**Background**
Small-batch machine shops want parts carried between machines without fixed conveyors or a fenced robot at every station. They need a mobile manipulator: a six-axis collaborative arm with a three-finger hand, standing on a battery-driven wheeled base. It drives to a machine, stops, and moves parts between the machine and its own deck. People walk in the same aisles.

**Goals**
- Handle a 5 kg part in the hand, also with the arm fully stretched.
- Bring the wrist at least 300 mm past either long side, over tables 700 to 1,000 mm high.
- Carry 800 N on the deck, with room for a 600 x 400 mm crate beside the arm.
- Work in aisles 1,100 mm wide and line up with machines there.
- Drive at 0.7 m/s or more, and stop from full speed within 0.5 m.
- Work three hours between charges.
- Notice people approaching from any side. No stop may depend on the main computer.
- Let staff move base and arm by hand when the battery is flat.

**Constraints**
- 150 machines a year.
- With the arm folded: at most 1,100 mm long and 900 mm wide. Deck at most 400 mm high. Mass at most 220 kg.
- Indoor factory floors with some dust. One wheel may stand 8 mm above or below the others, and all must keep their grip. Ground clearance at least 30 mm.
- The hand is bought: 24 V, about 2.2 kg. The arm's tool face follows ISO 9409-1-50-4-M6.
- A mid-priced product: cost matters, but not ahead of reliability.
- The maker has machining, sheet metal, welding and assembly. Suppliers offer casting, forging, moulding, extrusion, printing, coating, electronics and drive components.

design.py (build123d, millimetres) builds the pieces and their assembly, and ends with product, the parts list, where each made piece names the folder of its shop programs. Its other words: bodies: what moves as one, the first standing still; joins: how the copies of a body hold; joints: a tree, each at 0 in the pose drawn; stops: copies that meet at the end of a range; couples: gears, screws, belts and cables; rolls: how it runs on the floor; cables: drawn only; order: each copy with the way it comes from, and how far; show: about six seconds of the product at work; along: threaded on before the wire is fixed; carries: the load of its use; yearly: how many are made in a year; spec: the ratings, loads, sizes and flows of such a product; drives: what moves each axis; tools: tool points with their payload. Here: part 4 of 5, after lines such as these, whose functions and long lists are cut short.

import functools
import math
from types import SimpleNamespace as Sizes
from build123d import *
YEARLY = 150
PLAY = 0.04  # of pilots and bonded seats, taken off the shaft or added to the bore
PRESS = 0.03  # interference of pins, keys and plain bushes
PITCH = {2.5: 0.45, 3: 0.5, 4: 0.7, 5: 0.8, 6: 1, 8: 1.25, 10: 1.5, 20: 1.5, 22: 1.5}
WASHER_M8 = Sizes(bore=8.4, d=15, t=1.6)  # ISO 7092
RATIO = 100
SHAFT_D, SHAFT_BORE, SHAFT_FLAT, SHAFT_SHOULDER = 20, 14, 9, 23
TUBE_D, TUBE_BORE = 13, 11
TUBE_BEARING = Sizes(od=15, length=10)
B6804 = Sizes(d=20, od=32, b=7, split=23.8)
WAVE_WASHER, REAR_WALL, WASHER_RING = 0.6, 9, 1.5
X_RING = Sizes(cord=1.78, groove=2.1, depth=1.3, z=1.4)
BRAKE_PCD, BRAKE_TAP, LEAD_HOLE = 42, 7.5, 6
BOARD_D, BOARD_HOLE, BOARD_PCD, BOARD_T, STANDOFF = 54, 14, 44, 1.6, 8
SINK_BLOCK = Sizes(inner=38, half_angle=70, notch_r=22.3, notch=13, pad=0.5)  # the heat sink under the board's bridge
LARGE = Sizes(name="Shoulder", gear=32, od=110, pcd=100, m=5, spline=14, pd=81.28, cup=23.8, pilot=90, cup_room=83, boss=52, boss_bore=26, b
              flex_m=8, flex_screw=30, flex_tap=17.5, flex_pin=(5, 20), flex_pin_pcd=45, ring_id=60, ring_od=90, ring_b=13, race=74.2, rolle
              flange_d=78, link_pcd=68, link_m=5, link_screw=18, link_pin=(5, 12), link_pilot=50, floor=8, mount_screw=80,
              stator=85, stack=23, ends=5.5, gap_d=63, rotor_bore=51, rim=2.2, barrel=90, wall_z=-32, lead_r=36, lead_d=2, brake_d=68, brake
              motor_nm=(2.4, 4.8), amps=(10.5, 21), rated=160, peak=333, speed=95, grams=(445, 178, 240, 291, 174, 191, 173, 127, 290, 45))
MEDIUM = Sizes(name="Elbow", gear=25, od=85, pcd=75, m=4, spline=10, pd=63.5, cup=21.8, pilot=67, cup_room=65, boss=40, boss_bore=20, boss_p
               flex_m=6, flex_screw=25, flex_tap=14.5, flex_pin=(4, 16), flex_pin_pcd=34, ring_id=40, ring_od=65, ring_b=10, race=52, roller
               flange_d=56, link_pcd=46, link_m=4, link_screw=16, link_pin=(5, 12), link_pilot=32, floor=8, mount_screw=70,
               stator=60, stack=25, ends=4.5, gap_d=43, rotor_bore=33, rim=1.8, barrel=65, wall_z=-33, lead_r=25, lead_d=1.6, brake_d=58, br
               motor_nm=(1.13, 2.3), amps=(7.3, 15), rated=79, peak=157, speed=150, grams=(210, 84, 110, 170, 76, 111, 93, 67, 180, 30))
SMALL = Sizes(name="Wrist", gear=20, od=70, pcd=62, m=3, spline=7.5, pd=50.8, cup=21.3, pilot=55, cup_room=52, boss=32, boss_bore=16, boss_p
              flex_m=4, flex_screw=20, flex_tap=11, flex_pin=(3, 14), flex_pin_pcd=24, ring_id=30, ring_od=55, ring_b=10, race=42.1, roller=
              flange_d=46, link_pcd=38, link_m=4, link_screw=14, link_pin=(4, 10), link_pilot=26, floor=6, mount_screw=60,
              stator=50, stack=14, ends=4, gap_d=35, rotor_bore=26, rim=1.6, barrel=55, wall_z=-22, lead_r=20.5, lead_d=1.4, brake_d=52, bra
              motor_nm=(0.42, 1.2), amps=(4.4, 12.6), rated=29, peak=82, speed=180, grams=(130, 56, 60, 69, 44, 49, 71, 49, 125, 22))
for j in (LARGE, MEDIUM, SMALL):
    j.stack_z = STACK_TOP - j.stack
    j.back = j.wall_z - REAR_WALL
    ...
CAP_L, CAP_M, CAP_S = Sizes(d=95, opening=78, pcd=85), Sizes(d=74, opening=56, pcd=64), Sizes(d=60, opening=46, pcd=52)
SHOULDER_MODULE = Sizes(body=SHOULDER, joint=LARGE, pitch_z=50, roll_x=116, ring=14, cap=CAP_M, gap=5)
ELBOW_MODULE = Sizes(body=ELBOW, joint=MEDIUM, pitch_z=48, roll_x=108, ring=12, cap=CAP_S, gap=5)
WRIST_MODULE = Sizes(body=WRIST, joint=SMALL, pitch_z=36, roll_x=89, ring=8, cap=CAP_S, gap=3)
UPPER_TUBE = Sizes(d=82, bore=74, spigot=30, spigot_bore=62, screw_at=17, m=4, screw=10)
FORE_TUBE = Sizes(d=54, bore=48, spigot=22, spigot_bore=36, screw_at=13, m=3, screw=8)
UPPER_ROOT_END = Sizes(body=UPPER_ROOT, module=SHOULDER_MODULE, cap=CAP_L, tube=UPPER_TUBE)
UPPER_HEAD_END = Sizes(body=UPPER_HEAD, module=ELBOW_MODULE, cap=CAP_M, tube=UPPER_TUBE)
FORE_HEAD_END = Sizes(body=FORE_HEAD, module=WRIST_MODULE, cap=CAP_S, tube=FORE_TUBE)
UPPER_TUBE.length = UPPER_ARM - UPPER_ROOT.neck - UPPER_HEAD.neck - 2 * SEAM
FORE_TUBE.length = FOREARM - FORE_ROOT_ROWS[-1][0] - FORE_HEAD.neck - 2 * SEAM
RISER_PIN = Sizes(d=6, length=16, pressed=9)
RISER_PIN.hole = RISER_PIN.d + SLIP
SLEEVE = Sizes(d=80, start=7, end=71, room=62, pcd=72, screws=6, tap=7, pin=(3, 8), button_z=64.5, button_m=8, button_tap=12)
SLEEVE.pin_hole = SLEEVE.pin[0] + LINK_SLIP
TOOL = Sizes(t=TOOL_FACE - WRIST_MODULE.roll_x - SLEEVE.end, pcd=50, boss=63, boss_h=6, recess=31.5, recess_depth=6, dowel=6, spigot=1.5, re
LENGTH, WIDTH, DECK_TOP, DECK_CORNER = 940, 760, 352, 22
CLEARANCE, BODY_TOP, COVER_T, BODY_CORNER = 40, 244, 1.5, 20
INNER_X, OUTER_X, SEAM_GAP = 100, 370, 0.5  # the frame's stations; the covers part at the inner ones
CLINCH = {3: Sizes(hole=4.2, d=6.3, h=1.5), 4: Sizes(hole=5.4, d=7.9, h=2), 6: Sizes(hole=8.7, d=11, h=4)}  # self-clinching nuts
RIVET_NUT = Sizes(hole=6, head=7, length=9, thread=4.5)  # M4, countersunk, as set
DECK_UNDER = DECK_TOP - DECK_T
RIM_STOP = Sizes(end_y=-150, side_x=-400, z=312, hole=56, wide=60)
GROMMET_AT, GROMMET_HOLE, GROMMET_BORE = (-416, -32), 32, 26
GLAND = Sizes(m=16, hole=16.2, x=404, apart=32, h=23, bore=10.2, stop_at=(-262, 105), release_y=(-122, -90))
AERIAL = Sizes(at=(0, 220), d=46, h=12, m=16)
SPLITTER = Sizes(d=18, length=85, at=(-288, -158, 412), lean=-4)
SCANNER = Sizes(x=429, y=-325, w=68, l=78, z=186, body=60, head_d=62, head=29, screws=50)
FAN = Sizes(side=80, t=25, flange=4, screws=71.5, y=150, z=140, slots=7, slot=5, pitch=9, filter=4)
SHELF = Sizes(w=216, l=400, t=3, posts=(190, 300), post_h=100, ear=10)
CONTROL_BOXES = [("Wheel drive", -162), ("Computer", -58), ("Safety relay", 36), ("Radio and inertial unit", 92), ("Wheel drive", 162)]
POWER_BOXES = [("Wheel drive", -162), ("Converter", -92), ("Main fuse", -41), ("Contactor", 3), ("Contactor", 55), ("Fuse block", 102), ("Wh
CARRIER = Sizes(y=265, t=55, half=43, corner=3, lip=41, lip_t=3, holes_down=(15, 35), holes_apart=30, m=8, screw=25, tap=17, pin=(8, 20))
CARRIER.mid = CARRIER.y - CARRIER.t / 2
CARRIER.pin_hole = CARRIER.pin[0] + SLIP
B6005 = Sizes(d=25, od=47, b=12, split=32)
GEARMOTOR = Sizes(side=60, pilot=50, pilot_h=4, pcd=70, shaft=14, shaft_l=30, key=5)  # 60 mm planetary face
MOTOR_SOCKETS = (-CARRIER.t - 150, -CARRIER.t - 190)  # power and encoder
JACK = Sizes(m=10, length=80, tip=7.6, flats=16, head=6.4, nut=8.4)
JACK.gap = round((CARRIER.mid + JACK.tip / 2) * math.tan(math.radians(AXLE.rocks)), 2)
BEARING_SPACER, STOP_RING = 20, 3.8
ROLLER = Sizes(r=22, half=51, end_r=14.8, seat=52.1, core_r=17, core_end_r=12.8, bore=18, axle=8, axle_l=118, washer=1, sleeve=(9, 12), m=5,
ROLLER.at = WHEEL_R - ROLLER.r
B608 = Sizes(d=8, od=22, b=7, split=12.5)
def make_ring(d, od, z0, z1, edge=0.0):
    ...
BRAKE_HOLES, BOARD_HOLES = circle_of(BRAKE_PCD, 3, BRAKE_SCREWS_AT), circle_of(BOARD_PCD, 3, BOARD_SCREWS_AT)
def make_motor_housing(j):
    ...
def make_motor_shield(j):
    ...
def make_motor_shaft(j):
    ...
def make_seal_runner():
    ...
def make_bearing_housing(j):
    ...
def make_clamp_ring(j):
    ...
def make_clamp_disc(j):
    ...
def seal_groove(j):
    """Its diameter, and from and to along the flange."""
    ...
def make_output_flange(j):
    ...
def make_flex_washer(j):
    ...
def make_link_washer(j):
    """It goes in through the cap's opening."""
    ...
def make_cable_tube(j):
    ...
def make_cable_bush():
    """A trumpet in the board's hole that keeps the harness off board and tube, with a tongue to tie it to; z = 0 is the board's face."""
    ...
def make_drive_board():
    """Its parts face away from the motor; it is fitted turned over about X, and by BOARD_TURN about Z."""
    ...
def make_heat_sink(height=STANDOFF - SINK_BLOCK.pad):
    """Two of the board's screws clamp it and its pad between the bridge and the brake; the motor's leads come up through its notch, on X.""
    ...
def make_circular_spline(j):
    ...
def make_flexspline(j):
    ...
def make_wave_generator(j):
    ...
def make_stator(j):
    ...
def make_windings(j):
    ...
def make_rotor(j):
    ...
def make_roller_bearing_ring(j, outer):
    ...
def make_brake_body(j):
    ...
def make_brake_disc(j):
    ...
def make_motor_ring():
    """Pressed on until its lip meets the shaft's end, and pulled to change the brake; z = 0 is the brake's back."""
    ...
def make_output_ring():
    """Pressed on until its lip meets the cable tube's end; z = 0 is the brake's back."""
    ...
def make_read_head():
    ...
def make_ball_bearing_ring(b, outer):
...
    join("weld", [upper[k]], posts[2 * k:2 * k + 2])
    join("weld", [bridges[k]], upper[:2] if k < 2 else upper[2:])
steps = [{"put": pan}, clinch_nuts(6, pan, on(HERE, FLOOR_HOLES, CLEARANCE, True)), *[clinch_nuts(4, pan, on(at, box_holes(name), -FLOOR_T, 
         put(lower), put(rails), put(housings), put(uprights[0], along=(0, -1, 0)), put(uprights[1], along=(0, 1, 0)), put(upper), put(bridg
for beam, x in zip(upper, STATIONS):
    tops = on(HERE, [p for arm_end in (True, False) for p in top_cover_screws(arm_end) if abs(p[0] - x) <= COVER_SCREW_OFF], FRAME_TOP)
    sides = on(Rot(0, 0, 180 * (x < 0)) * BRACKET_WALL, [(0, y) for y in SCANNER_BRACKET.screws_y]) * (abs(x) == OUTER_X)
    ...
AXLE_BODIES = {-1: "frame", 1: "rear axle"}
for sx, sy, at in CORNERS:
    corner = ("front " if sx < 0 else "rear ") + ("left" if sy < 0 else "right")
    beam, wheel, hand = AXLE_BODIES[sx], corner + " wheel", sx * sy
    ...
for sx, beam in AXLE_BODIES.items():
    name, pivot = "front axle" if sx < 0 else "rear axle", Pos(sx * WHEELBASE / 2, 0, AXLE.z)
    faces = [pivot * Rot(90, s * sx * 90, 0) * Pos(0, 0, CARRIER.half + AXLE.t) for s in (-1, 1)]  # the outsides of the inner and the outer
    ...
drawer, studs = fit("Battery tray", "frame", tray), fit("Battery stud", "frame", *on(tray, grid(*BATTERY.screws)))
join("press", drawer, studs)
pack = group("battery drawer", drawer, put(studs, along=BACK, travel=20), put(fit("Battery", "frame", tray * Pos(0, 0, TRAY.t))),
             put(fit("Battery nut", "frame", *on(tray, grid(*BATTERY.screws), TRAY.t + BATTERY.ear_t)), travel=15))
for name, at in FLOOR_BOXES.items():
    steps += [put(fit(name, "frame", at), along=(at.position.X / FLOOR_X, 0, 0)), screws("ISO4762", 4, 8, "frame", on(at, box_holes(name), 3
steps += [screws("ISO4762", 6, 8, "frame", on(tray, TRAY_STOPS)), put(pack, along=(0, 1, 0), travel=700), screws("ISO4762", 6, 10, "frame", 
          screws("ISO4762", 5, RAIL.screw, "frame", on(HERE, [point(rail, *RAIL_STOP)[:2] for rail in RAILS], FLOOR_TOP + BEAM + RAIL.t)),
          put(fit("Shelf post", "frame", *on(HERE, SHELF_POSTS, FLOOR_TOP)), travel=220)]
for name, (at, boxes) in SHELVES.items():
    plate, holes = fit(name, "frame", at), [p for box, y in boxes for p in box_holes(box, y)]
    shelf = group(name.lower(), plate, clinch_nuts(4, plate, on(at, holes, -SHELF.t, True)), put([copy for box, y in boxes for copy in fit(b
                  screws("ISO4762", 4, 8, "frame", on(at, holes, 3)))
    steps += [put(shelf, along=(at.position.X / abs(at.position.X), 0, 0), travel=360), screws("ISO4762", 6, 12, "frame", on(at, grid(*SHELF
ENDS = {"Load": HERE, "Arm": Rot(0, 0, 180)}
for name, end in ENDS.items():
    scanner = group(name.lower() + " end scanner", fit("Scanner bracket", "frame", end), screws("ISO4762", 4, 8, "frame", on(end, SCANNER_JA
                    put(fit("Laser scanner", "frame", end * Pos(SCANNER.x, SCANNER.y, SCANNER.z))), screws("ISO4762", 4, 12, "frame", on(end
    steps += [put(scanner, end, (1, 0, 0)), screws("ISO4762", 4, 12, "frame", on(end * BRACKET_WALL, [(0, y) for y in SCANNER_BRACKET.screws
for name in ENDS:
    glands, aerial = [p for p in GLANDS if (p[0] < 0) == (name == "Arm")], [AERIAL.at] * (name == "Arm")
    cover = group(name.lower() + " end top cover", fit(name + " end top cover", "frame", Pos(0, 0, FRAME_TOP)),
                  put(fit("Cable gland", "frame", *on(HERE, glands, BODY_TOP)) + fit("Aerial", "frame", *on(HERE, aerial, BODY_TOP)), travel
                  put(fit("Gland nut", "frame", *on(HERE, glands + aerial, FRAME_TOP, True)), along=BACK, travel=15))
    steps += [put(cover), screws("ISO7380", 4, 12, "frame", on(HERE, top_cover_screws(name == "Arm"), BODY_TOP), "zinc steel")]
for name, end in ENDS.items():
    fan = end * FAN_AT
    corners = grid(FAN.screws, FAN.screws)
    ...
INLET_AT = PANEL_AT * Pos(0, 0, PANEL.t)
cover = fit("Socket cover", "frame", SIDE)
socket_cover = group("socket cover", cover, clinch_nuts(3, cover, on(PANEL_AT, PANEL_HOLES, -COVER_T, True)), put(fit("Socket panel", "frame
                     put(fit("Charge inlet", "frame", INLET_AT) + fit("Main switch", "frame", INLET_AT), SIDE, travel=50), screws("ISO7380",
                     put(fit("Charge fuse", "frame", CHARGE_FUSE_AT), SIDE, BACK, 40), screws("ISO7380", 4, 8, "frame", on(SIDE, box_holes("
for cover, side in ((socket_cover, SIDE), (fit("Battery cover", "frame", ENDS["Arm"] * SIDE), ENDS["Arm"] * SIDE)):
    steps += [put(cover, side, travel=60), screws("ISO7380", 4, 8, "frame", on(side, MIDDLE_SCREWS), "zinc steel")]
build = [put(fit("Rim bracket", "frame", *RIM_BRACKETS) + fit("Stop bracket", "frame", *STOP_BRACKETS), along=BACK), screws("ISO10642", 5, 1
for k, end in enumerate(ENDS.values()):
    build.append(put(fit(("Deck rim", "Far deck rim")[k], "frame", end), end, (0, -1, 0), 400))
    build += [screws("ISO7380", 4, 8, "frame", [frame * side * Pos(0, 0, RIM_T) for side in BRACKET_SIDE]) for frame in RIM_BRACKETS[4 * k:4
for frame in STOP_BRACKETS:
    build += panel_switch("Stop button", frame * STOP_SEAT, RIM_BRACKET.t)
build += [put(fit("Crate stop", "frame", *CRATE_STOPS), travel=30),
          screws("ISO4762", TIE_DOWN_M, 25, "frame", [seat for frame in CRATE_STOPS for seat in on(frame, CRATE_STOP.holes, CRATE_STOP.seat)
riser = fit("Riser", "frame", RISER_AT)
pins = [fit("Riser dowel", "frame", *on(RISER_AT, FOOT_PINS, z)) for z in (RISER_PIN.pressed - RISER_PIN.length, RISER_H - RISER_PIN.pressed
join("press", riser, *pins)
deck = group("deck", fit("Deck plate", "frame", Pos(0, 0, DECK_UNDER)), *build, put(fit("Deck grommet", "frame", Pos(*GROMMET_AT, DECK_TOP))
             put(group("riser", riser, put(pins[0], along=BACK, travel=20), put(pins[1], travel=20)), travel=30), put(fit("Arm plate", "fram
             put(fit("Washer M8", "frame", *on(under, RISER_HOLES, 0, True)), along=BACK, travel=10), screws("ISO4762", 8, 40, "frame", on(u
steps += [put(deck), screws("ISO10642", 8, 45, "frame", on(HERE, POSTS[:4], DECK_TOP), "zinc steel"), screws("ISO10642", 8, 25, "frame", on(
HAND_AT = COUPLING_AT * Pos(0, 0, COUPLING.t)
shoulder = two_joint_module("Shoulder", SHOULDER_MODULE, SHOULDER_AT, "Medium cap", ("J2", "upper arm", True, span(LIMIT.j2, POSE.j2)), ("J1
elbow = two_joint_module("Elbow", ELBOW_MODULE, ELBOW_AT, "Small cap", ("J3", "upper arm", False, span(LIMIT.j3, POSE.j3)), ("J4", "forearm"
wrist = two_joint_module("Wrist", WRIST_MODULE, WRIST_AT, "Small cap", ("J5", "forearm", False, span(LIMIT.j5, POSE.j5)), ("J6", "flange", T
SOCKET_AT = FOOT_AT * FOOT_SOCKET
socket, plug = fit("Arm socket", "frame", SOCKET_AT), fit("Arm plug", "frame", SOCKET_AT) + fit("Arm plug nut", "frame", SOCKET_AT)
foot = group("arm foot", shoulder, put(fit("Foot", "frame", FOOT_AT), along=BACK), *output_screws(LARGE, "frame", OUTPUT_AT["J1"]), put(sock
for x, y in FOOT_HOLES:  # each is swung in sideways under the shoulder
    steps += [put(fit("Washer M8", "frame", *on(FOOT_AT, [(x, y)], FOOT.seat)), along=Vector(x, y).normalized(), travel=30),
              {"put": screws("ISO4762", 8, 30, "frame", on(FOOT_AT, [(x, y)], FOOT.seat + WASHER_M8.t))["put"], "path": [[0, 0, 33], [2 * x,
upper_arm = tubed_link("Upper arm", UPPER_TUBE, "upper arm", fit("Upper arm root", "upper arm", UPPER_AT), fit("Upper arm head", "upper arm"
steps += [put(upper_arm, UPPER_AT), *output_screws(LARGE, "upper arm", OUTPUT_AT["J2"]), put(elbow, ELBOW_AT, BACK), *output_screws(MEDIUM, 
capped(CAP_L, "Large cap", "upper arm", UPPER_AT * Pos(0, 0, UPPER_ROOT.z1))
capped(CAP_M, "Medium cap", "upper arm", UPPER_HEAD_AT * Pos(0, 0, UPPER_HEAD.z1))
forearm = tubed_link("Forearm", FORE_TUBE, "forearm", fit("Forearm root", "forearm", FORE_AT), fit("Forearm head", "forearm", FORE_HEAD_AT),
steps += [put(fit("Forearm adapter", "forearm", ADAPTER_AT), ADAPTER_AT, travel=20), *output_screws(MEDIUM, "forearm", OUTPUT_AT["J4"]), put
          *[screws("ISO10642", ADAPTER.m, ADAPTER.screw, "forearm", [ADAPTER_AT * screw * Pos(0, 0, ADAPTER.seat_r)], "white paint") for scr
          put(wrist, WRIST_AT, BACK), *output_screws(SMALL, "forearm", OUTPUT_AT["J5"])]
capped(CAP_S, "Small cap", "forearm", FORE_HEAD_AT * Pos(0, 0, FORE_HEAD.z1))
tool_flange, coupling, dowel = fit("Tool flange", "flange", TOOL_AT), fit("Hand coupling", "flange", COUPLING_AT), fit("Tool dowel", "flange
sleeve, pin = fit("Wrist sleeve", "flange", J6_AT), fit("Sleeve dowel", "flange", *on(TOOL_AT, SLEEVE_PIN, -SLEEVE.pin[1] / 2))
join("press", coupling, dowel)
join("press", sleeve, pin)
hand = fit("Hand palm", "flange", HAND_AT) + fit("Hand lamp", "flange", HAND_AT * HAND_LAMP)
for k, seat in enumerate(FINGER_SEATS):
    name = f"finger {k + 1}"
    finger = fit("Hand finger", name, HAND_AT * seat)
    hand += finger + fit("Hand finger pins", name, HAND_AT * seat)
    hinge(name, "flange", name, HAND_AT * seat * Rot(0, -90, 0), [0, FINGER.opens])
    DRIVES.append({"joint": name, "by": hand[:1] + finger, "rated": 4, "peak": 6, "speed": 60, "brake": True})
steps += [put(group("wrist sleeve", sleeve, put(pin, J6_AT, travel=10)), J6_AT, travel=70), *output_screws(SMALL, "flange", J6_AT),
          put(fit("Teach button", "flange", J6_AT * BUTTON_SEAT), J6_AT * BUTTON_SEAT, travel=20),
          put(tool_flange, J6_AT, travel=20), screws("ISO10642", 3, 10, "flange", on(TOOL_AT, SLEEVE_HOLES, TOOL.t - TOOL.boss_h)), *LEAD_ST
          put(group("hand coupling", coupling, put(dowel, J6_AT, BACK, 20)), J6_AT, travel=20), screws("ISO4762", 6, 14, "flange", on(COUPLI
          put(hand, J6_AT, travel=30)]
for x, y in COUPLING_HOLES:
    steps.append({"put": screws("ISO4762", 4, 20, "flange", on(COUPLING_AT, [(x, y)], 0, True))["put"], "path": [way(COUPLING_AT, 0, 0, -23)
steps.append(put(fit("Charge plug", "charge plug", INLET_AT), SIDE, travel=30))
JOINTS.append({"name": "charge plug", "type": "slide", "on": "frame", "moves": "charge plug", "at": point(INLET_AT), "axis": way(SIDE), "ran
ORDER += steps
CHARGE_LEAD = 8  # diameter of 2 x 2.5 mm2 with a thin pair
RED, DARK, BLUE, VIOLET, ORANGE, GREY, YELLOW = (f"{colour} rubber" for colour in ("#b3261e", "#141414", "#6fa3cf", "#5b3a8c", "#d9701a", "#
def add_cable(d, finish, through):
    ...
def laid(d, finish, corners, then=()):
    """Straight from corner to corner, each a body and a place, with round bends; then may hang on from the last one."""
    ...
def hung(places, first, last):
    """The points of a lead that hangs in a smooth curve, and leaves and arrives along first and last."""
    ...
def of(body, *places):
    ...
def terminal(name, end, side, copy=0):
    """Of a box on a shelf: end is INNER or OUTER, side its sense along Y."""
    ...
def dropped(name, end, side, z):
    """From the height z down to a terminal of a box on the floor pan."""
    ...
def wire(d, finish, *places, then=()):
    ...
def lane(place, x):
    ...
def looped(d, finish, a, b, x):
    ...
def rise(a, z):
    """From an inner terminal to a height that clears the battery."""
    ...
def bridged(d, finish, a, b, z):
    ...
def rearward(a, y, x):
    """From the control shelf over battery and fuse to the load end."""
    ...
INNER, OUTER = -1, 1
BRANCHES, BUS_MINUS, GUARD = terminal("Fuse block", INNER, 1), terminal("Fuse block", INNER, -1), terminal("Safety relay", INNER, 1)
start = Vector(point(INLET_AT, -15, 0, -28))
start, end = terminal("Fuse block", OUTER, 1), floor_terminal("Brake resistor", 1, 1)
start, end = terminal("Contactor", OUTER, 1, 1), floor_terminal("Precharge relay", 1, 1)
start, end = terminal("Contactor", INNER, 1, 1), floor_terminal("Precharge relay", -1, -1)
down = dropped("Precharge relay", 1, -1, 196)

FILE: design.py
looped(4, DARK, BUS_MINUS, terminal("Converter", INNER, -1), 128)
for k, (sx, sy, at) in enumerate(CORNERS):
    power = terminal("Wheel drive", INNER, sy, k)
    if sx > 0:
        looped(7, DARK, BRANCHES, power, 116)
    else:
        bridged(7, DARK, BRANCHES, power, 187)
    for d, finish, side, x, socket in ((7, ORANGE, -sy, 360, MOTOR_SOCKETS[0]), (5, GREY, sy, 378, MOTOR_SOCKETS[1])):
        a, b = terminal("Wheel drive", OUTER, side, k), Vector(point(at, GEARMOTOR.side / 2 + 12, 0, socket))
        laid(d, finish, of("frame", a, lane(a, sx * x)) + of(AXLE_BODIES[sx], lane(b, sx * x), b))
    # The encoder's second lead goes straight to the safety controller
    a = terminal("Safety relay", OUTER if sx < 0 else INNER, sy)
    run = [a, lane(a, -369)] if sx < 0 else [*rise(a, 190), (88, -41 + 10 * sy, 190), (369, -41 + 10 * sy, 190)]
    laid(4, GREY, of("frame", *run) + of(AXLE_BODIES[sx], lane(b, sx * 369), b))
CAN = [terminal("Wheel drive", INNER, -sy, k) for k, (_, sy, _) in enumerate(CORNERS)]
looped(4, VIOLET, terminal("Computer", INNER, 1), CAN[0], -118)
bridged(4, VIOLET, CAN[0], CAN[2], 193)
looped(4, VIOLET, CAN[2], CAN[3], 106)
bridged(4, VIOLET, CAN[3], CAN[1], 193)
bridged(4, VIOLET, terminal("Computer", INNER, 1), BUS_MINUS, 199)
for unit in ("Computer", "Safety relay"):
    bridged(5, GREY, terminal("Converter", INNER, 1), terminal(unit, INNER, -1), 193)
for k, side in enumerate((1, -1)):
    bridged(4, YELLOW, GUARD, terminal("Contactor", INNER, side, k), 186)
looped(4, YELLOW, GUARD, CAN[1], -124)  # safe torque off, from drive to drive
looped(4, YELLOW, CAN[1], CAN[0], -112)
bridged(4, YELLOW, CAN[0], CAN[2], 188)
looped(4, YELLOW, CAN[2], CAN[3], 111)
looped(5, BLUE, terminal("Computer", OUTER, -1), terminal("Safety relay", OUTER, 1), -360)
looped(4, GREY, terminal("Computer", OUTER, 1), terminal("Radio and inertial unit", OUTER, -1), -350)
start = terminal("Radio and inertial unit", OUTER, 1)
wire(3, DARK, start, lane(start, -312), (-312, start.Y, 194), (AERIAL.at[0], start.Y, 194), (*AERIAL.at, 194), (*AERIAL.at, BODY_TOP - 8))
down = dropped("Stop receiver", 1, 1, 194)
wire(3, DARK, *down[::-1], (-40, down[0].Y - 12, 194), (AERIAL.at[0] - 4, AERIAL.at[1], 194), (AERIAL.at[0] - 4, AERIAL.at[1], BODY_TOP - 8))
start, down = terminal("Safety relay", OUTER, 1), dropped("Stop receiver", -1, -1, 168)
wire(4, YELLOW, start, lane(start, down[0].X), *down)
for end, source in ((ENDS["Load"], terminal("Converter", OUTER, 1)), (ENDS["Arm"], terminal("Computer", OUTER, -1))):
    corner = Vector(point(end * FAN_AT, 30, 30, -COVER_T - FAN.filter - FAN.t))
    for finish, apart in ((RED, Vector(0, 0, 1)), (DARK, Vector(0, 0, -1))):
        looped(1.6, finish, source + apart, corner + apart, math.copysign(425 + apart.Z, corner.X))
for unit, finish, x, y in (("Safety relay", YELLOW, 418, -36), ("Computer", BLUE, 430, -42)):
    back = SCANNER.y + SCANNER.l / 2
    front = terminal(unit, OUTER, 1)
    wire(5, finish, front, lane(front, -x), (-x, -back - 60, 205), (-x, -back, 205))
    wire(5, finish, *rearward(terminal(unit, INNER, 1), y, x), (x, back + 60, 205), (x, back, 205))
key, release = (Vector(point(frame, z=-45)) for frame in SHELL_SWITCHES.values())
wire(4, YELLOW, *rearward(GUARD, -30, 396), lane(key, 396), key)
# The signal fuse block is fed from the 10 A fuse and from the service port. STO and BRAKES come to it from the safety controller, and its fused lines go on to the fuse block's signal terminals
start, down = terminal("Main fuse", OUTER, 1), dropped("Signal fuse block", 1, -1, 160)
wire(4, RED, start, lane(start, down[0].X), *down)
port, down = Vector(point(INLET_AT, 20, 0, -28)), dropped("Signal fuse block", -1, -1, 130)
wire(4, RED, port, port + Vector(0, 55, 0), (75, -200, 194), (down[0].X, -200, 194), *down)
down = dropped("Signal fuse block", -1, 1, 130)
wire(4, YELLOW, *rearward(GUARD, -47, 410), (down[0].X, -200, 186), *down)
start, down = terminal("Fuse block", OUTER, 1), dropped("Signal fuse block", 1, -1, 150)
wire(4, VIOLET, start, lane(start, down[0].X), *down)
BUTTONS = [[Vector(point(frame * STOP_SEAT, z=z)) for z in (-45, -85)] for frame in STOP_BRACKETS]  # the back of each, and a place behind it
start = terminal("Safety relay", OUTER, -1)
wire(5, YELLOW, start, lane(start, -325), (-325, GLAND.stop_at[1], 212), (*GLAND.stop_at, 212), (*GLAND.stop_at, RIM_STOP.z), *BUTTONS[1][::-1])
wire(5, YELLOW, *BUTTONS[1], *BUTTONS[0][::-1])
# The brake release line runs through a third break contact of each stop button, the key and the hold-to-run button
feed, back, lower_down = *GLANDS[-2:], Vector(0, 0, -5)
wire(4, GREY, *dropped("Signal fuse block", 1, 1, 120)[::-1], (*feed, 190), (*feed, 290), (385, feed[1], 305), *[p + lower_down for p in BUTTONS[0][::-1]])
wire(4, GREY, *[p + lower_down for p in BUTTONS[0] + BUTTONS[1][::-1]])
wire(4, GREY, *[p - lower_down for p in BUTTONS[1]], (*back, RIM_STOP.z), (*back, key.Z + 5), lane(key, back[0]) - lower_down, key - lower_down)
looped(4, GREY, key, release, 400)
start = terminal("Fuse block", OUTER, 1)
wire(4, GREY, start, lane(start, 405), lane(release, 405), release)
down = dropped("Signal fuse block", 1, 1, 140)
wire(4, GREY, key + lower_down, lane(key, 404) + lower_down, *down)  # from the key to the BRAKES fuse

# ---------------------------------------------------------------- outside: the arm's lead, the hand's two leads and the charger's
GX, GY = GROMMET_AT
UPWARD = (0, 0, 1)
ARM_LEAD = hung(of("frame", (GX, GY + 6, DECK_TOP), (-396, -44, 399), (-356, -80, 447), (-307, -100, 495), (-252, -100, 545), (-186, -88, 605), (-116, -76, 668), (-78, -48, 690),
                   (-90, -10, 712), point(SOCKET_AT, z=68)), UPWARD, (-1, 0, 0))


def through_gland(gland, y):
    """Up through the gland that grips it, and on to the deck's grommet."""
    return [(*gland, 194), (*gland, BODY_TOP + 40), (GX, y, DECK_UNDER - 20), (GX, y, DECK_TOP)]


wire(10, DARK, *rise(BRANCHES, 194), (-88, 98, 194), (-GLAND.x, 98, 194), *through_gland(GLANDS[0], GY + 6), then=ARM_LEAD)
start = terminal("Safety relay", OUTER, 1)
SPLITTER_AT = Pos(SPLITTER.at) * Rot(-SPLITTER.lean, 0, 0)
HAND_LEAD = hung(of("frame", (GX, GY - 6, DECK_TOP), (-405, -60, 398), (-386, -110, 411), (-383, -165, 392), (-369, -205, 366), (-337, -215, 357), (-304, -193, 370), point(SPLITTER_AT)), UPWARD, way(SPLITTER_AT))
wire(SPLITTER.d, DARK, point(SPLITTER_AT), point(SPLITTER_AT, z=SPLITTER.length))  # the moulded Y of the hand's lead, where data and 24 V part
wire(8, DARK, start, lane(start, -372), *through_gland(GLANDS[1], GY - 6), then=HAND_LEAD)
# These two hang in loose loops, which allow a third of a turn each way of J1, J4 and J6: while the hand is plugged in, the computer's limits and each joint's own board keep those axes within that.
UP_THE_ARM = (of("frame", (-299, -178, 726)) + of("shoulder", (-317, -182, 793)) + of("upper arm", (-347, -172, 870), (-381, -148, 937), (-424, -118, 1001), (-475, -102, 1073), (-516, -73, 1122))
              + of("elbow", (-556, -40, 1145), (-598, -30, 1137), (-628, -28, 1093), (-622, -30, 1047), (-586, -30, 1024), (-544, -28, 1042), (-527, -20, 1088), (-540, -12, 1132), (-575, -8, 1148), (-617, -10, 1122))
              + of("forearm", (-641, -15, 1050), (-669, -25, 986), (-713, -21, 934), (-766, -18, 913)) + of("wrist", (-807, 2, 891), (-823, 20, 849), (-806, 38, 812), (-768, 62, 801), (-754, 104, 798), (-792, 118, 788))
              + of("flange", (-833, 92, 770), (-880, 62, 762)))
for side, finish in ((-1, BLUE), (1, DARK)):
    beside = Vector(0, side * 3.1, 0)
    hand_end = ("flange", Vector(point(HAND_AT * HAND_SOCKET, -8, 0, -8)) + beside)
    add_cable(6, finish, hung([("frame", Vector(point(SPLITTER_AT, z=SPLITTER.length)) + beside), *[(body, Vector(at) + beside) for body, at in UP_THE_ARM], hand_end], way(SPLITTER_AT), way(HAND_AT)))
add_cable(CHARGE_LEAD, DARK, hung(of("charge plug", point(INLET_AT, -3, 0, 46), (-2, -466, 152), (-10, -488, 98), (-36, -516, 40), (-70, -570, 6), (-110, -640, 4)), way(INLET_AT), (-0.5, -1, 0)))


# ================================================================ what each piece is
ALU, SHEET, CAST, STEEL = "aluminium 6061-T6", "aluminium 5052-H32", "aluminium A356", "mild steel S235"
WHITE, CREAM, BLACK, FRAME_GREY = "#f1f1f0 paint", "#e4e1d2 paint", "#161616 paint", "dark grey paint"


def made(material, finish, *names, **more):
    for name in names:
        PIECES[name] = {"folder": name.lower().replace(" ", "_"), "material": material, "finish": finish, **more}


def bought(what, material, finish, parts, **more):
    """parts: the grams of each piece of the unit, by its name."""
    for name, grams in parts.items():
        PIECES[name] = {"bought": what, "material": material, "finish": finish, "grams": grams, **more}


def thread(m, places, z0, z1, male=False, pitch=None):
    return [{"male": male, "d": m, "pitch": pitch or PITCH[m], "from": [x, y, z0], "to": [x, y, z1]} for x, y in places]


AXIS = [(0, 0)]
made(STEEL, FRAME_GREY, "Floor pan", "Lower beam", "Upper beam", "Upright", "Axle bridge", "Short deck post", "Long deck post", "Wheel housing", "Drawer rail")
made(STEEL, "zinc steel", "Rim bracket", "Scanner bracket", "Battery tray", "Inner axle spacer", "Outer axle spacer")
made("structural steel S355", "zinc steel", "Axle plate")
made(STEEL, "#e3c01a paint", "Stop bracket")
made(SHEET, "aluminium", "Control shelf", "Power shelf")
made(SHEET, CREAM, "Arm end top cover", "Load end top cover")
made("steel DC01", CREAM, "Arm end shell", "Load end shell", "Socket cover", "Battery cover")
made("steel DC01", BLACK, "Deck rim", "Far deck rim")
made("steel DC01", "#70747a paint", "Socket panel")
made(ALU, "#968b84 anodised aluminium", "Deck plate")
made(ALU, "aluminium", "Wheel carrier", "Wheel hub", "Roller core", "Riser", "Forearm adapter", "Tool flange", "Wrist sleeve", "Bearing spacer", "Bearing stop ring", "Arm plate", "Roller sleeve", "Heat sink")
made(ALU, "#a3a5a3 anodised aluminium", "Right hand wheel plate", "Left hand wheel plate")
made(ALU, "black anodised aluminium", "Hand coupling", "Upper arm seam ring", "Forearm seam ring", "Crate stop")
made("alloy steel 42CrMo4", "steel", "Wheel shaft", "Axle shaft")
made("steel C45", "ground steel", "Seal runner")
made("stainless steel 303", "stainless steel", "Roller axle")
made("steel C45", "#85766a phosphated steel", "Wheel cap")
made("TPU", "#2b2a25 rubber", "Roller tread")
made(CAST, WHITE, "Shoulder housing", "Elbow housing", "Wrist housing", "Upper arm root", "Upper arm head", "Forearm root", "Forearm head")
made(ALU, WHITE, "Foot", "Upper arm tube", "Forearm tube")
made("PA12", "#2c2c2e plastic", "Shoulder gap ring", "Elbow gap ring", "Wrist gap ring")
made("PA12", "#1b1b1d plastic", "Large cap", "Medium cap", "Small cap", "Cable bush")
made("FR4", "green", "Drive board")
for j in (LARGE, MEDIUM, SMALL):
    size, g = j.name + " ", j.grams
    made(ALU, "aluminium", *[size + name for name in ("motor housing", "motor shield", "bearing housing")])
    made(ALU, "#5b5d57 anodised aluminium", size + "clamp ring")
    made("steel C45", "blackened steel", size + "flexspline washer", size + "link washer")
    made("aluminium 7075-T6", "aluminium", size + "output flange", size + "clamp disc")
    made("steel C45", "steel", size + "motor shaft")
    made("stainless steel 304", "stainless steel", size + "cable tube")
    bought(f"strain wave reducer, cup component set {j.gear} with large-bore wave generator, {RATIO} to 1{', high-torque grade' * (j is not SMALL)}", "alloy steel", "bright steel",
           {size + "circular spline": g[0], size + "flexspline": g[1], size + "wave generator": g[2]})
    motor = f"frameless torque motor {j.stator} x {j.stack}, bore {j.rotor_bore}, 48 V, {j.motor_nm[0]} N m at {j.amps[0]} A, peak {j.motor_nm[1]} N m at {j.amps[1]} A"
    bought(motor, "laminated silicon steel", "steel", {size + "stator": g[3]})
    bought(motor, "copper, potted", "copper", {size + "windings": g[4]})
    bought(motor, "steel ring with neodymium magnets", "nickel", {size + "rotor": g[5]})
    bought(f"crossed roller bearing {j.ring_id} x {j.ring_od} x {j.ring_b}, split outer ring", "bearing steel", "ground steel", {size + "output bearing outer ring": g[6], size + "output bearing inner ring": g[7]})
    brake = f"slim spring-applied brake {j.brake_nm} N m, 24 V 0.4 A, bore {SHAFT_D}, {j.brake_d} x {j.brake_l}"
    bought(brake, STEEL, "zinc steel", {size + "brake body": g[8]}, threads=thread(3, BOARD_HOLES, j.brake_z, j.brake_z + BRAKE_TAP))
    bought(brake, "steel hub, disc with linings", "black linings", {size + "brake disc": g[9]})
    bought(f"X-ring for rotary use, cord {X_RING.cord}, for a groove of {seal_groove(j)[0]:g}", "rubber FKM", "black rubber", {size + "output seal": round(j.flange_d / 65, 1)})
    PIECES.update({size + name: {"bought": "ISO2338 {}x{}".format(*pin)} for name, pin in (("flexspline dowel", j.flex_pin), ("link dowel", j.link_pin))})
for name, number in (("Motor bearing", 6804), ("Wheel bearing", 6005), ("Roller bearing", 608)):
    PIECES.update({f"{name} {ring} ring": {"bought": f"BEARING {number}"} for ring in ("outer", "inner")})
bought("hardened bearing washer 8.1 x 12 x 1", "steel", "blackened steel", {"Roller washer": 0.4})

PIECES.update({"Riser dowel": {"bought": f"ISO2338 {RISER_PIN.d}x{RISER_PIN.length}"}, "Sleeve dowel": {"bought": "ISO2338 {}x{}".format(*SLEEVE.pin)},
               "Tool dowel": {"bought": f"ISO2338 {TOOL.dowel}x12"}, "Axle dowel": {"bought": "ISO2338 {}x{}".format(*CARRIER.pin)}, "Jack nut": {"bought": f"ISO4032 M{JACK.m}"},
               "Battery stud": {"bought": "STUD M5x16"}, "Battery nut": {"bought": "ISO7040 M5"}, "Fan nut": {"bought": "ISO10511 M4"}, **{f"Clinch nut M{m}": {"bought": f"CLINCH M{m}"} for m in CLINCH}})
bought("blind rivet nut M4, countersunk head, sheet 0.5-3, steel", "steel", "zinc steel", {"Rivet nut": 1.1}, threads=thread(4, AXIS, RIVET_NUT.thread - RIVET_NUT.length, -RIVET_NUT.length))
bought("composite plain bush 13 x 15 x 10, PTFE lined", "steel strip with bronze and PTFE", "tin-plated steel", {"Tube bearing": 3.2})
bought("thin rotary shaft seal 22 x 28 x 4", "rubber FKM", "brown rubber", {"Motor shaft seal": 1.4})
bought("V-ring for a 13 shaft, 4.5 fitted", "rubber FKM", "brown rubber", {"Cable tube seal": 0.7})
bought("slit sealing insert for a 16 x 6 seat and three leads of 3.2", "rubber", "black rubber", {"Harness grommet": 1.2})
bought("cable tie 2.5 wide, nylon", "PA6", "white plastic", {"Cable tie": 0.2}, flexible=True)
bought("insulating thermal pad 0.5 thick, 3 W/m K, self-adhesive, die-cut", "silicone", "#8fb4d6 rubber", {"Thermal pad": 0.5})
bought("small washer M8, ISO 7092, 300 HV", "steel", "zinc steel", {"Washer M8": 1.5})
bought("wave washer for bearing 6804, 27 x 31.5, 40 N fitted", "spring steel", "blackened steel", {"Wave washer": 0.6})
bought("shaft circlip DIN 471 20 x 1.2, groove 19 x 1.3", "spring steel", "blackened steel", {"Motor circlip": 1.3}, flexible=True)
bought("shaft circlip DIN 471 25 x 1.2, groove 23.9 x 1.3", "spring steel", "blackened steel", {"Wheel circlip": 1.9}, flexible=True)
bought("magnetic encoder ring 36 on a push-on hub for a 20 shaft, absolute 18 bit", "steel with a magnetic track", "black", {"Motor encoder ring": 12})
bought("magnetic encoder ring 24 on a push-on hub for a 13 tube, absolute 18 bit", "steel with a magnetic track", "black", {"Output encoder ring": 5})
bought("magnetic encoder read head, air gap 0.2 to 1, SPI, 3.3 V, surface mount", "plastic", "black plastic", {"Encoder read head": 0.3})
bought(f"hexagon standoff male-female M3 x {STANDOFF}", "brass", "brass", {"Board standoff": 1.6}, threads=thread(3, AXIS, 0, -6, True) + thread(3, AXIS, STANDOFF, STANDOFF - 6))
bought(f"hexagon standoff male-female M6 x {SHELF.post_h}", "steel", "zinc steel", {"Shelf post": 66}, threads=thread(6, AXIS, 0, -8, True) + thread(6, AXIS, SHELF.post_h, SHELF.post_h - 12))
gearmotor = "servo gear motor 48 V 300 W 8 A, 25 to 1 planetary, with 0.5 N m brake 48 V 0.2 A and safety encoder with two outputs, 60 mm face"
bought(gearmotor, "aluminium and steel", "black paint", {"Wheel motor": 3100}, threads=thread(5, GEARMOTOR_HOLES, -CARRIER.t, -CARRIER.t - 12))
bought(gearmotor, "steel", "bright steel", {"Wheel motor shaft": 90})
bought("parallel key DIN 6885 A 8 x 7 x 70", "steel C45", "bright steel", {"Wheel key": 30})
bought("flanged composite bush 20 x 23 x 11.5, flange 30", "steel strip with bronze and PTFE", "tin-plated steel", {"Axle bush": 12})
bought("cable gland M16 x 1.5, cable 4.5 to 10 mm, nylon", "plastic", "black plastic", {"Cable gland": 6.4}, threads=thread(GLAND.m, AXIS, 0, -8, True, 1.5))
bought("gland locknut M16 x 1.5, nylon", "plastic", "black plastic", {"Gland nut": 1.3}, threads=thread(GLAND.m, AXIS, 0, 5, pitch=1.5))
bought("low panel aerial 2.4 and 5 GHz, two elements, M16 x 1.5, with its two coaxial leads", "plastic", "black plastic", {"Aerial": 40}, threads=thread(AERIAL.m, AXIS, 0, -8, True, 1.5))
bought("rubber grommet 32 x 26 for 8 mm plate", "rubber", "black rubber", {"Deck grommet": 7})
bought("lithium iron phosphate battery 48 V 30 Ah, 15 cells, 100 A, with protection board, thermistor and carrying handles", "cells in a steel case", "#27456b paint", {"Battery": 15000})
for name, what, grams in (("Wheel drive", "servo drive 48 V 10 A, 20 A peak, CAN, safe torque off, brake output with a release input", 380), ("Computer", "fanless industrial computer 24 V 40 W with two CAN ports", 1600),
                          ("Safety relay", "configurable two-channel safety controller 24 V: twelve inputs, speed monitoring on four encoder inputs, six fused relay outputs 60 V 3 A with timers", 300),
                          ("Precharge relay", "precharge relay 60 V with 22 ohm 50 W resistor, 24 V coil", 110), ("Radio and inertial unit", "wireless bridge with inertial sensor 24 V 5 W", 150),
                          ("Converter", "DC converter 48 V to 24 V 10 A", 520), ("Contactor", "DC contactor 60 V 100 A, 24 V coil, mirror contact", 380),
                          ("Main fuse", "two-way fuse holder 58 V with fuses 80 A and 10 A", 90), ("Brake resistor", "brake resistor 5 ohm 150 W with 57 V chopper and thermal cut-out", 330),
                          ("Signal fuse block", "fused terminal block 60 V with decoupling diodes for two supplies, fuses 0.5 A, 0.5 A, 1 A and 2 A", 90),
                          ("Stop receiver", "receiver of a wireless emergency stop, 24 V 3 W, two safety outputs, sold with its belt transmitter", 180),
                          ("Fuse block", "six-way fuse block 58 V 100 A with minus bar, fuses 4 x 20 A, 35 A and 15 A, and terminals for the signal cores", 190)):
    bought(what, "aluminium case", "grey paint", {name: grams})
bought("covered fuse holder 58 V with fuse 20 A", "plastic", "black plastic", {"Charge fuse": 35}, threads=thread(4, box_holes("Charge fuse"), 0, 3))
bought("safety laser scanner 270 degrees, 24 V 4 W", "plastic", "black plastic", {"Laser scanner": 480}, threads=thread(4, [(0, y - SCANNER.y) for _, y in SCANNER_HOLES], 0, 9))
bought("fan 80 x 25, 24 V 2 W", "plastic", "black plastic", {"Fan": 74})
bought("dust filter for an 80 mm fan, washable", "plastic", "black plastic", {"Fan filter": 9})
barrel_thread = thread(22, AXIS, 0, -14, True, 1.5)
bought("low-profile emergency stop button 22 mm, twist release, three break contacts, 60 V 3 A", "plastic", "#c8161d plastic", {"Stop button": 60}, threads=barrel_thread)
bought("flush key switch 22 mm, three positions (off, run, release), 60 V 3 A", "plastic", "black plastic", {"Key switch": 55}, threads=barrel_thread)
bought("flush momentary push button 22 mm, spring return (hold to run), lit, 60 V 5 A", "plastic", "#1c3f9c plastic", {"Brake release switch": 50}, threads=barrel_thread)
bought("panel nut M22 x 1.5", "plastic", "black plastic", {"Switch nut": 3}, threads=thread(22, AXIS, 0, 5, pitch=1.5))
inlet = "charging inlet 58 V 15 A with an interlock contact that the plug opens, lit main switch and a service port for 48 V, fused 5 A"
bought(inlet, "plastic", "black plastic", {"Charge inlet": 70})
bought(inlet, "plastic", "#1c3f9c plastic", {"Main switch": 4})
bought("charger plug 58 V 15 A on its lead", "plastic", "black plastic", {"Charge plug": 45})
connector = "keyed circular connector M20, 48 V 40 A with six signal contacts"
bought("panel socket of a " + connector, "zinc", "dark grey paint", {"Arm socket": 40}, threads=thread(20, AXIS, 0, -10, True) + thread(20, AXIS, 4, 14, True))
bought("cable plug of a " + connector, "zinc", "black plastic", {"Arm plug": 90}, threads=thread(20, AXIS, 4, 14))
bought("cable plug of a " + connector, "brass", "nickel", {"Arm plug nut": 9})
bought("panel push button M8, 60 V", "stainless steel", BLACK, {"Teach button": 5}, threads=thread(8, AXIS, 0, -10, True))
gripper = "three-finger adaptive gripper with its own motors, 24 V 1.5 A"
bought(gripper, "aluminium", "#17181a paint", {"Hand palm": 1450}, threads=thread(4, COUPLING_HOLES, 0, 10))
bought(gripper, "aluminium", "#1f2022 paint", {"Hand finger": 220})
bought(gripper, "steel", "bright steel", {"Hand finger pins": 25})
bought(gripper, "plastic", "#2f7bff plastic", {"Hand lamp": 2})


def copies(name, piece):
    return [place * piece for place in PLACES[name]]


if __name__ == "__main__":
    assembly = Compound(children=[
        *copies("Floor pan", make_floor_pan()),  # Floor pan
        *copies("Lower beam", make_beam(False)),  # Lower beam
        *copies("Upper beam", make_beam(True)),  # Upper beam
        *copies("Upright", make_upright()),  # Upright
        *copies("Axle bridge", make_axle_bridge()),  # Axle bridge
        *copies("Short deck post", make_deck_post(True)),  # Short deck post
        *copies("Long deck post", make_deck_post(False)),  # Long deck post
        *copies("Wheel housing", make_wheel_housing()),  # Wheel housing
        *copies("Drawer rail", make_drawer_rail()),  # Drawer rail
        *copies("Clinch nut M6", make_clinch_nut(6)),  # Clinch nut M6
        *copies("Clinch nut M4", make_clinch_nut(4)),  # Clinch nut M4
        *copies("Rivet nut", make_rivet_nut()),  # Rivet nut
        *copies("Wheel carrier", make_wheel_carrier()),  # Wheel carrier
        *copies("Axle dowel", make_dowel(*CARRIER.pin)),  # Axle dowel
        *copies("Axle plate", make_axle_plate()),  # Axle plate
        *copies("Axle bush", make_axle_bush()),  # Axle bush
        *copies("Axle shaft", make_axle_shaft()),  # Axle shaft
        *copies("Inner axle spacer", make_axle_spacer(INNER_X)),  # Inner axle spacer
        *copies("Outer axle spacer", make_axle_spacer(OUTER_X)),  # Outer axle spacer
        *copies("Jack nut", make_nut(JACK.m, JACK.flats, JACK.nut)),  # Jack nut
        *copies("Wheel motor", make_gearmotor()),  # Wheel motor
        *copies("Wheel motor shaft", make_gearmotor_shaft()),  # Wheel motor shaft
        *copies("Wheel shaft", make_wheel_shaft()),  # Wheel shaft
        *copies("Wheel key", make_wheel_key()),  # Wheel key
        *copies("Wheel bearing outer ring", make_ball_bearing_ring(B6005, True)),  # Wheel bearing outer ring
        *copies("Wheel bearing inner ring", make_ball_bearing_ring(B6005, False)),  # Wheel bearing inner ring
        *copies("Bearing spacer", make_bearing_spacer(BEARING_SPACER)),  # Bearing spacer
        *copies("Bearing stop ring", make_bearing_spacer(STOP_RING)),  # Bearing stop ring
        *copies("Wheel circlip", make_circlip(23.9, 3, 4.4)),  # Wheel circlip
        *copies("Wheel hub", make_wheel_hub()),  # Wheel hub
        *copies("Right hand wheel plate", make_wheel_plate(1)),  # Right hand wheel plate
        *copies("Roller core", make_roller_core()),  # Roller core
        *copies("Roller tread", make_roller_tread()),  # Roller tread
        *copies("Roller bearing outer ring", make_ball_bearing_ring(B608, True)),  # Roller bearing outer ring
        *copies("Roller bearing inner ring", make_ball_bearing_ring(B608, False)),  # Roller bearing inner ring
        *copies("Roller axle", make_roller_axle()),  # Roller axle
        *copies("Roller sleeve", make_roller_sleeve()),  # Roller sleeve
        *copies("Roller washer", make_ring(ROLLER.axle + 0.1, 12, 0, ROLLER.washer)),  # Roller washer
        *copies("Wheel cap", make_wheel_cap()),  # Wheel cap
        *copies("Left hand wheel plate", make_wheel_plate(-1)),  # Left hand wheel plate
        *copies("Battery tray", make_battery_tray()),  # Battery tray
        *copies("Battery stud", make_turned([(0, 0), (5, 0), (5, 16, 0.6), (0, 16)])),  # Battery stud
        *copies("Battery", make_battery()),  # Battery
        *copies("Battery nut", make_lock_nut(5, 8, 4.7, 6.2)),  # Battery nut
        *copies("Brake resistor", make_box("Brake resistor")),  # Brake resistor
        *copies("Precharge relay", make_box("Precharge relay")),  # Precharge relay
        *copies("Signal fuse block", make_box("Signal fuse block")),  # Signal fuse block
        *copies("Stop receiver", make_box("Stop receiver")),  # Stop receiver
        *copies("Shelf post", make_standoff(6, 10, SHELF.post_h, 8)),  # Shelf post
        *copies("Control shelf", make_shelf(CONTROL_BOXES)),  # Control shelf
        *copies("Wheel drive", make_box("Wheel drive")),  # Wheel drive
        *copies("Computer", make_box("Computer")),  # Computer
        *copies("Safety relay", make_box("Safety relay")),  # Safety relay
        *copies("Radio and inertial unit", make_box("Radio and inertial unit")),  # Radio and inertial unit
        *copies("Power shelf", make_shelf(POWER_BOXES)),  # Power shelf
        *copies("Converter", make_box("Converter")),  # Converter
        *copies("Main fuse", make_box("Main fuse")),  # Main fuse
        *copies("Contactor", make_box("Contactor")),  # Contactor
        *copies("Fuse block", make_box("Fuse block")),  # Fuse block
        *copies("Scanner bracket", make_scanner_bracket()),  # Scanner bracket
        *copies("Laser scanner", make_scanner()),  # Laser scanner
        *copies("Load end top cover", make_top_cover(False)),  # Load end top cover
        *copies("Arm end top cover", make_top_cover(True)),  # Arm end top cover
        *copies("Cable gland", make_gland()),  # Cable gland
        *copies("Aerial", make_aerial()),  # Aerial
        *copies("Gland nut", make_ring(GLAND.m, 24, 0, 5)),  # Gland nut
        *copies("Fan nut", make_lock_nut(4, 7, 3.2, 5)),  # Fan nut
        *copies("Fan", make_fan()),  # Fan
        *copies("Fan filter", make_fan_filter()),  # Fan filter
        *copies("Stop button", make_panel_switch(True)),  # Stop button
        *copies("Switch nut", make_ring(22, 29, 0, 5)),  # Switch nut
        *copies("Key switch", make_panel_switch(False)),  # Key switch
        *copies("Brake release switch", make_panel_switch(False)),  # Brake release switch
        *copies("Load end shell", make_end_shell(False)),  # Load end shell
        *copies("Arm end shell", make_end_shell(True)),  # Arm end shell
        *copies("Socket cover", make_middle_cover(True)),  # Socket cover
        *copies("Clinch nut M3", make_clinch_nut(3)),  # Clinch nut M3
        *copies("Socket panel", make_socket_panel()),  # Socket panel
        *copies("Charge inlet", make_charge_inlet()),  # Charge inlet
        *copies("Main switch", make_main_switch()),  # Main switch
        *copies("Charge fuse", make_box("Charge fuse", 4)),  # Charge fuse
        *copies("Battery cover", make_middle_cover(False)),  # Battery cover
        *copies("Rim bracket", make_rim_bracket()),  # Rim bracket
        *copies("Stop bracket", make_stop_bracket()),  # Stop bracket
        *copies("Deck rim", make_deck_rim(False)),  # Deck rim
        *copies("Far deck rim", make_deck_rim(True)),  # Far deck rim
        *copies("Deck plate", make_deck_plate()),  # Deck plate
        *copies("Deck grommet", make_grommet()),  # Deck grommet
        *copies("Crate stop", make_crate_stop()),  # Crate stop
        *copies("Riser", make_riser()),  # Riser
        *copies("Riser dowel", make_dowel(RISER_PIN.d, RISER_PIN.length)),  # Riser dowel
        *copies("Arm plate", make_arm_plate()),  # Arm plate
        *copies("Washer M8", make_ring(WASHER_M8.bore, WASHER_M8.d, 0, WASHER_M8.t)),  # Washer M8
        *copies("Shoulder housing", make_module_housing(SHOULDER_MODULE)),  # Shoulder housing
        *copies("Shoulder gap ring", make_gap_ring(SHOULDER_MODULE)),  # Shoulder gap ring
        *copies("Shoulder motor housing", make_motor_housing(LARGE)),  # Shoulder motor housing
        *copies("Shoulder stator", make_stator(LARGE)),  # Shoulder stator
        *copies("Shoulder windings", make_windings(LARGE)),  # Shoulder windings
        *copies("Shoulder motor shield", make_motor_shield(LARGE)),  # Shoulder motor shield
        *copies("Shoulder motor shaft", make_motor_shaft(LARGE)),  # Shoulder motor shaft
        *copies("Shoulder rotor", make_rotor(LARGE)),  # Shoulder rotor
        *copies("Shoulder wave generator", make_wave_generator(LARGE)),  # Shoulder wave generator
        *copies("Shoulder brake disc", make_brake_disc(LARGE)),  # Shoulder brake disc
        *copies("Motor circlip", make_circlip(19, 2.6, 4)),  # Motor circlip
        *copies("Motor bearing outer ring", make_ball_bearing_ring(B6804, True)),  # Motor bearing outer ring
        *copies("Motor bearing inner ring", make_ball_bearing_ring(B6804, False)),  # Motor bearing inner ring
        *copies("Shoulder circular spline", make_circular_spline(LARGE)),  # Shoulder circular spline
        *copies("Shoulder brake body", make_brake_body(LARGE)),  # Shoulder brake body
        *copies("Shoulder bearing housing", make_bearing_housing(LARGE)),  # Shoulder bearing housing
        *copies("Shoulder output bearing outer ring", make_roller_bearing_ring(LARGE, True)),  # Shoulder output bearing outer ring
        *copies("Shoulder clamp ring", make_clamp_ring(LARGE)),  # Shoulder clamp ring
        *copies("Shoulder output flange", make_output_flange(LARGE)),  # Shoulder output flange
        *copies("Shoulder output bearing inner ring", make_roller_bearing_ring(LARGE, False)),  # Shoulder output bearing inner ring
        *copies("Shoulder clamp disc", make_clamp_disc(LARGE)),  # Shoulder clamp disc
        *copies("Shoulder flexspline", make_flexspline(LARGE)),  # Shoulder flexspline
        *copies("Shoulder flexspline washer", make_flex_washer(LARGE)),  # Shoulder flexspline washer
        *copies("Shoulder flexspline dowel", make_dowel(*LARGE.flex_pin)),  # Shoulder flexspline dowel
        *copies("Shoulder link washer", make_link_washer(LARGE)),  # Shoulder link washer
        *copies("Shoulder link dowel", make_dowel(*LARGE.link_pin)),  # Shoulder link dowel
        *copies("Shoulder cable tube", make_cable_tube(LARGE)),  # Shoulder cable tube
        *copies("Shoulder output seal", make_x_ring(LARGE)),  # Shoulder output seal
        *copies("Motor shaft seal", make_lip_seal()),  # Motor shaft seal
        *copies("Cable tube seal", make_v_ring()),  # Cable tube seal
        *copies("Seal runner", make_seal_runner()),  # Seal runner
        *copies("Cable bush", make_cable_bush()),  # Cable bush
        *copies("Cable tie", make_cable_tie()),  # Cable tie
        *copies("Harness grommet", make_harness_grommet()),  # Harness grommet
        *copies("Tube bearing", make_ring(TUBE_D + PLAY / 2, TUBE_BEARING.od + PRESS, 0, TUBE_BEARING.length, 0.3)),  # Tube bearing
        *copies("Motor encoder ring", make_motor_ring()),  # Motor encoder ring
        *copies("Output encoder ring", make_output_ring()),  # Output encoder ring
        *copies("Drive board", make_drive_board()),  # Drive board
        *copies("Encoder read head", make_read_head()),  # Encoder read head
        *copies("Wave washer", make_ring(27.5, 31.5, 0, WAVE_WASHER)),  # Wave washer
        *copies("Board standoff", make_standoff(3, 5.5, STANDOFF, 6)),  # Board standoff
        *copies("Heat sink", make_heat_sink()),  # Heat sink
        *copies("Thermal pad", make_heat_sink(SINK_BLOCK.pad)),  # Thermal pad
        *copies("Medium cap", make_cap(CAP_M)),  # Medium cap
        *copies("Elbow housing", make_module_housing(ELBOW_MODULE)),  # Elbow housing
        *copies("Elbow gap ring", make_gap_ring(ELBOW_MODULE)),  # Elbow gap ring
        *copies("Elbow motor housing", make_motor_housing(MEDIUM)),  # Elbow motor housing
        *copies("Elbow stator", make_stator(MEDIUM)),  # Elbow stator
        *copies("Elbow windings", make_windings(MEDIUM)),  # Elbow windings
        *copies("Elbow motor shield", make_motor_shield(MEDIUM)),  # Elbow motor shield
        *copies("Elbow motor shaft", make_motor_shaft(MEDIUM)),  # Elbow motor shaft
        *copies("Elbow rotor", make_rotor(MEDIUM)),  # Elbow rotor
        *copies("Elbow wave generator", make_wave_generator(MEDIUM)),  # Elbow wave generator
        *copies("Elbow brake disc", make_brake_disc(MEDIUM)),  # Elbow brake disc
        *copies("Elbow circular spline", make_circular_spline(MEDIUM)),  # Elbow circular spline
        *copies("Elbow brake body", make_brake_body(MEDIUM)),  # Elbow brake body
        *copies("Elbow bearing housing", make_bearing_housing(MEDIUM)),  # Elbow bearing housing
        *copies("Elbow output bearing outer ring", make_roller_bearing_ring(MEDIUM, True)),  # Elbow output bearing outer ring
        *copies("Elbow clamp ring", make_clamp_ring(MEDIUM)),  # Elbow clamp ring
        *copies("Elbow output flange", make_output_flange(MEDIUM)),  # Elbow output flange
        *copies("Elbow output bearing inner ring", make_roller_bearing_ring(MEDIUM, False)),  # Elbow output bearing inner ring
        *copies("Elbow clamp disc", make_clamp_disc(MEDIUM)),  # Elbow clamp disc
        *copies("Elbow flexspline", make_flexspline(MEDIUM)),  # Elbow flexspline
        *copies("Elbow flexspline washer", make_flex_washer(MEDIUM)),  # Elbow flexspline washer
        *copies("Elbow flexspline dowel", make_dowel(*MEDIUM.flex_pin)),  # Elbow flexspline dowel
        *copies("Elbow link washer", make_link_washer(MEDIUM)),  # Elbow link washer
        *copies("Elbow link dowel", make_dowel(*MEDIUM.link_pin)),  # Elbow link dowel
        *copies("Elbow cable tube", make_cable_tube(MEDIUM)),  # Elbow cable tube
        *copies("Elbow output seal", make_x_ring(MEDIUM)),  # Elbow output seal
        *copies("Small cap", make_cap(CAP_S)),  # Small cap
        *copies("Wrist housing", make_module_housing(WRIST_MODULE)),  # Wrist housing
        *copies("Wrist gap ring", make_gap_ring(WRIST_MODULE)),  # Wrist gap ring
        *copies("Wrist motor housing", make_motor_housing(SMALL)),  # Wrist motor housing
        *copies("Wrist stator", make_stator(SMALL)),  # Wrist stator
        *copies("Wrist windings", make_windings(SMALL)),  # Wrist windings
        *copies("Wrist motor shield", make_motor_shield(SMALL)),  # Wrist motor shield
        *copies("Wrist motor shaft", make_motor_shaft(SMALL)),  # Wrist motor shaft
        *copies("Wrist rotor", make_rotor(SMALL)),  # Wrist rotor
        *copies("Wrist wave generator", make_wave_generator(SMALL)),  # Wrist wave generator

        *copies("Wrist brake disc", make_brake_disc(SMALL)),  # Wrist brake disc
        *copies("Wrist circular spline", make_circular_spline(SMALL)),  # Wrist circular spline
        *copies("Wrist brake body", make_brake_body(SMALL)),  # Wrist brake body
        *copies("Wrist bearing housing", make_bearing_housing(SMALL)),  # Wrist bearing housing
        *copies("Wrist output bearing outer ring", make_roller_bearing_ring(SMALL, True)),  # Wrist output bearing outer ring
        *copies("Wrist clamp ring", make_clamp_ring(SMALL)),  # Wrist clamp ring
        *copies("Wrist output flange", make_output_flange(SMALL)),  # Wrist output flange
        *copies("Wrist output bearing inner ring", make_roller_bearing_ring(SMALL, False)),  # Wrist output bearing inner ring
        *copies("Wrist clamp disc", make_clamp_disc(SMALL)),  # Wrist clamp disc
        *copies("Wrist flexspline", make_flexspline(SMALL)),  # Wrist flexspline
        *copies("Wrist flexspline washer", make_flex_washer(SMALL)),  # Wrist flexspline washer
        *copies("Wrist flexspline dowel", make_dowel(*SMALL.flex_pin)),  # Wrist flexspline dowel
        *copies("Wrist link washer", make_link_washer(SMALL)),  # Wrist link washer
        *copies("Wrist link dowel", make_dowel(*SMALL.link_pin)),  # Wrist link dowel
        *copies("Wrist cable tube", make_cable_tube(SMALL)),  # Wrist cable tube
        *copies("Wrist output seal", make_x_ring(SMALL)),  # Wrist output seal
        *copies("Arm socket", make_arm_socket()),  # Arm socket
        *copies("Arm plug", make_arm_plug()),  # Arm plug
        *copies("Arm plug nut", make_arm_plug_nut()),  # Arm plug nut
        *copies("Foot", make_foot()),  # Foot
        *copies("Upper arm root", make_link_end(UPPER_ROOT_END)),  # Upper arm root
        *copies("Upper arm head", make_link_end(UPPER_HEAD_END)),  # Upper arm head
        *copies("Upper arm tube", make_link_tube(UPPER_TUBE)),  # Upper arm tube
        *copies("Upper arm seam ring", make_seam_ring(UPPER_TUBE)),  # Upper arm seam ring
        *copies("Large cap", make_cap(CAP_L)),  # Large cap
        *copies("Forearm root", make_forearm_root()),  # Forearm root
        *copies("Forearm head", make_link_end(FORE_HEAD_END)),  # Forearm head
        *copies("Forearm tube", make_link_tube(FORE_TUBE)),  # Forearm tube
        *copies("Forearm seam ring", make_seam_ring(FORE_TUBE)),  # Forearm seam ring
        *copies("Forearm adapter", make_forearm_adapter()),  # Forearm adapter
        *copies("Tool flange", make_tool_flange()),  # Tool flange
        *copies("Hand coupling", make_hand_coupling()),  # Hand coupling
        *copies("Tool dowel", make_dowel(TOOL.dowel, 12)),  # Tool dowel
        *copies("Hand palm", make_hand_palm()),  # Hand palm
        *copies("Hand lamp", make_turned([(0, -3), (12, -3), (12, 2.5, 1), (0, 2.5)])),  # Hand lamp
        *copies("Hand finger", make_hand_finger()),  # Hand finger
        *copies("Hand finger pins", make_hand_pins()),  # Hand finger pins
        *copies("Wrist sleeve", make_wrist_sleeve()),  # Wrist sleeve
        *copies("Sleeve dowel", make_dowel(*SLEEVE.pin)),  # Sleeve dowel
        *copies("Teach button", make_teach_button()),  # Teach button
        *copies("Charge plug", make_charge_plug()),  # Charge plug
        *copies("Button screw M2.5x8", make_screw("ISO7380", 2.5, 8)),  # Button screw M2.5x8
        *copies("Button screw M3x16", make_screw("ISO7380", 3, 16)),  # Button screw M3x16
        *copies("Button screw M3x6", make_screw("ISO7380", 3, 6)),  # Button screw M3x6
        *copies("Button screw M4x12", make_screw("ISO7380", 4, 12)),  # Button screw M4x12
        *copies("Button screw M4x16", make_screw("ISO7380", 4, 16)),  # Button screw M4x16
        *copies("Button screw M4x8", make_screw("ISO7380", 4, 8)),  # Button screw M4x8
        *copies("Button screw M5x8", make_screw("ISO7380", 5, 8)),  # Button screw M5x8
        *copies("Cap screw M3x16", make_screw("ISO4762", 3, 16)),  # Cap screw M3x16
        *copies("Cap screw M3x55", make_screw("ISO4762", 3, 55)),  # Cap screw M3x55
        *copies("Cap screw M3x60", make_screw("ISO4762", 3, 60)),  # Cap screw M3x60
        *copies("Cap screw M4x12", make_screw("ISO4762", 4, 12)),  # Cap screw M4x12
        *copies("Cap screw M4x14", make_screw("ISO4762", 4, 14)),  # Cap screw M4x14
        *copies("Cap screw M4x16", make_screw("ISO4762", 4, 16)),  # Cap screw M4x16
        *copies("Cap screw M4x20", make_screw("ISO4762", 4, 20)),  # Cap screw M4x20
        *copies("Cap screw M4x60", make_screw("ISO4762", 4, 60)),  # Cap screw M4x60
        *copies("Cap screw M4x70", make_screw("ISO4762", 4, 70)),  # Cap screw M4x70
        *copies("Cap screw M4x8", make_screw("ISO4762", 4, 8)),  # Cap screw M4x8
        *copies("Cap screw M5x14", make_screw("ISO4762", 5, 14)),  # Cap screw M5x14
        *copies("Cap screw M5x18", make_screw("ISO4762", 5, 18)),  # Cap screw M5x18
        *copies("Cap screw M5x60", make_screw("ISO4762", 5, 60)),  # Cap screw M5x60
        *copies("Cap screw M5x70", make_screw("ISO4762", 5, 70)),  # Cap screw M5x70
        *copies("Cap screw M5x80", make_screw("ISO4762", 5, 80)),  # Cap screw M5x80
        *copies("Cap screw M6x10", make_screw("ISO4762", 6, 10)),  # Cap screw M6x10
        *copies("Cap screw M6x12", make_screw("ISO4762", 6, 12)),  # Cap screw M6x12
        *copies("Cap screw M6x14", make_screw("ISO4762", 6, 14)),  # Cap screw M6x14
        *copies("Cap screw M6x25", make_screw("ISO4762", 6, 25)),  # Cap screw M6x25
        *copies("Cap screw M6x8", make_screw("ISO4762", 6, 8)),  # Cap screw M6x8
        *copies("Cap screw M8x25", make_screw("ISO4762", 8, 25)),  # Cap screw M8x25
        *copies("Cap screw M8x30", make_screw("ISO4762", 8, 30)),  # Cap screw M8x30
        *copies("Cap screw M8x40", make_screw("ISO4762", 8, 40)),  # Cap screw M8x40
        *copies("Cap screw M10x80", make_jack_screw()),  # Cap screw M10x80
        *copies("Countersunk screw M3x10", make_screw("ISO10642", 3, 10)),  # Countersunk screw M3x10
        *copies("Countersunk screw M3x8", make_screw("ISO10642", 3, 8)),  # Countersunk screw M3x8
        *copies("Countersunk screw M4x10", make_screw("ISO10642", 4, 10)),  # Countersunk screw M4x10
        *copies("Countersunk screw M4x14", make_screw("ISO10642", 4, 14)),  # Countersunk screw M4x14
        *copies("Countersunk screw M5x16", make_screw("ISO10642", 5, 16)),  # Countersunk screw M5x16
        *copies("Countersunk screw M8x25", make_screw("ISO10642", 8, 25)),  # Countersunk screw M8x25
        *copies("Countersunk screw M8x45", make_screw("ISO10642", 8, 45)),  # Countersunk screw M8x45
    ])

product = {
    "name": "Mobile manipulator: six-axis cobot on a mecanum base",
    "yearly": YEARLY,
    "pieces": PIECES, "bodies": BODIES, "joins": JOINS, "joints": JOINTS, "stops": STOPS, "couples": COUPLES, "drives": DRIVES, "order": ORDER,
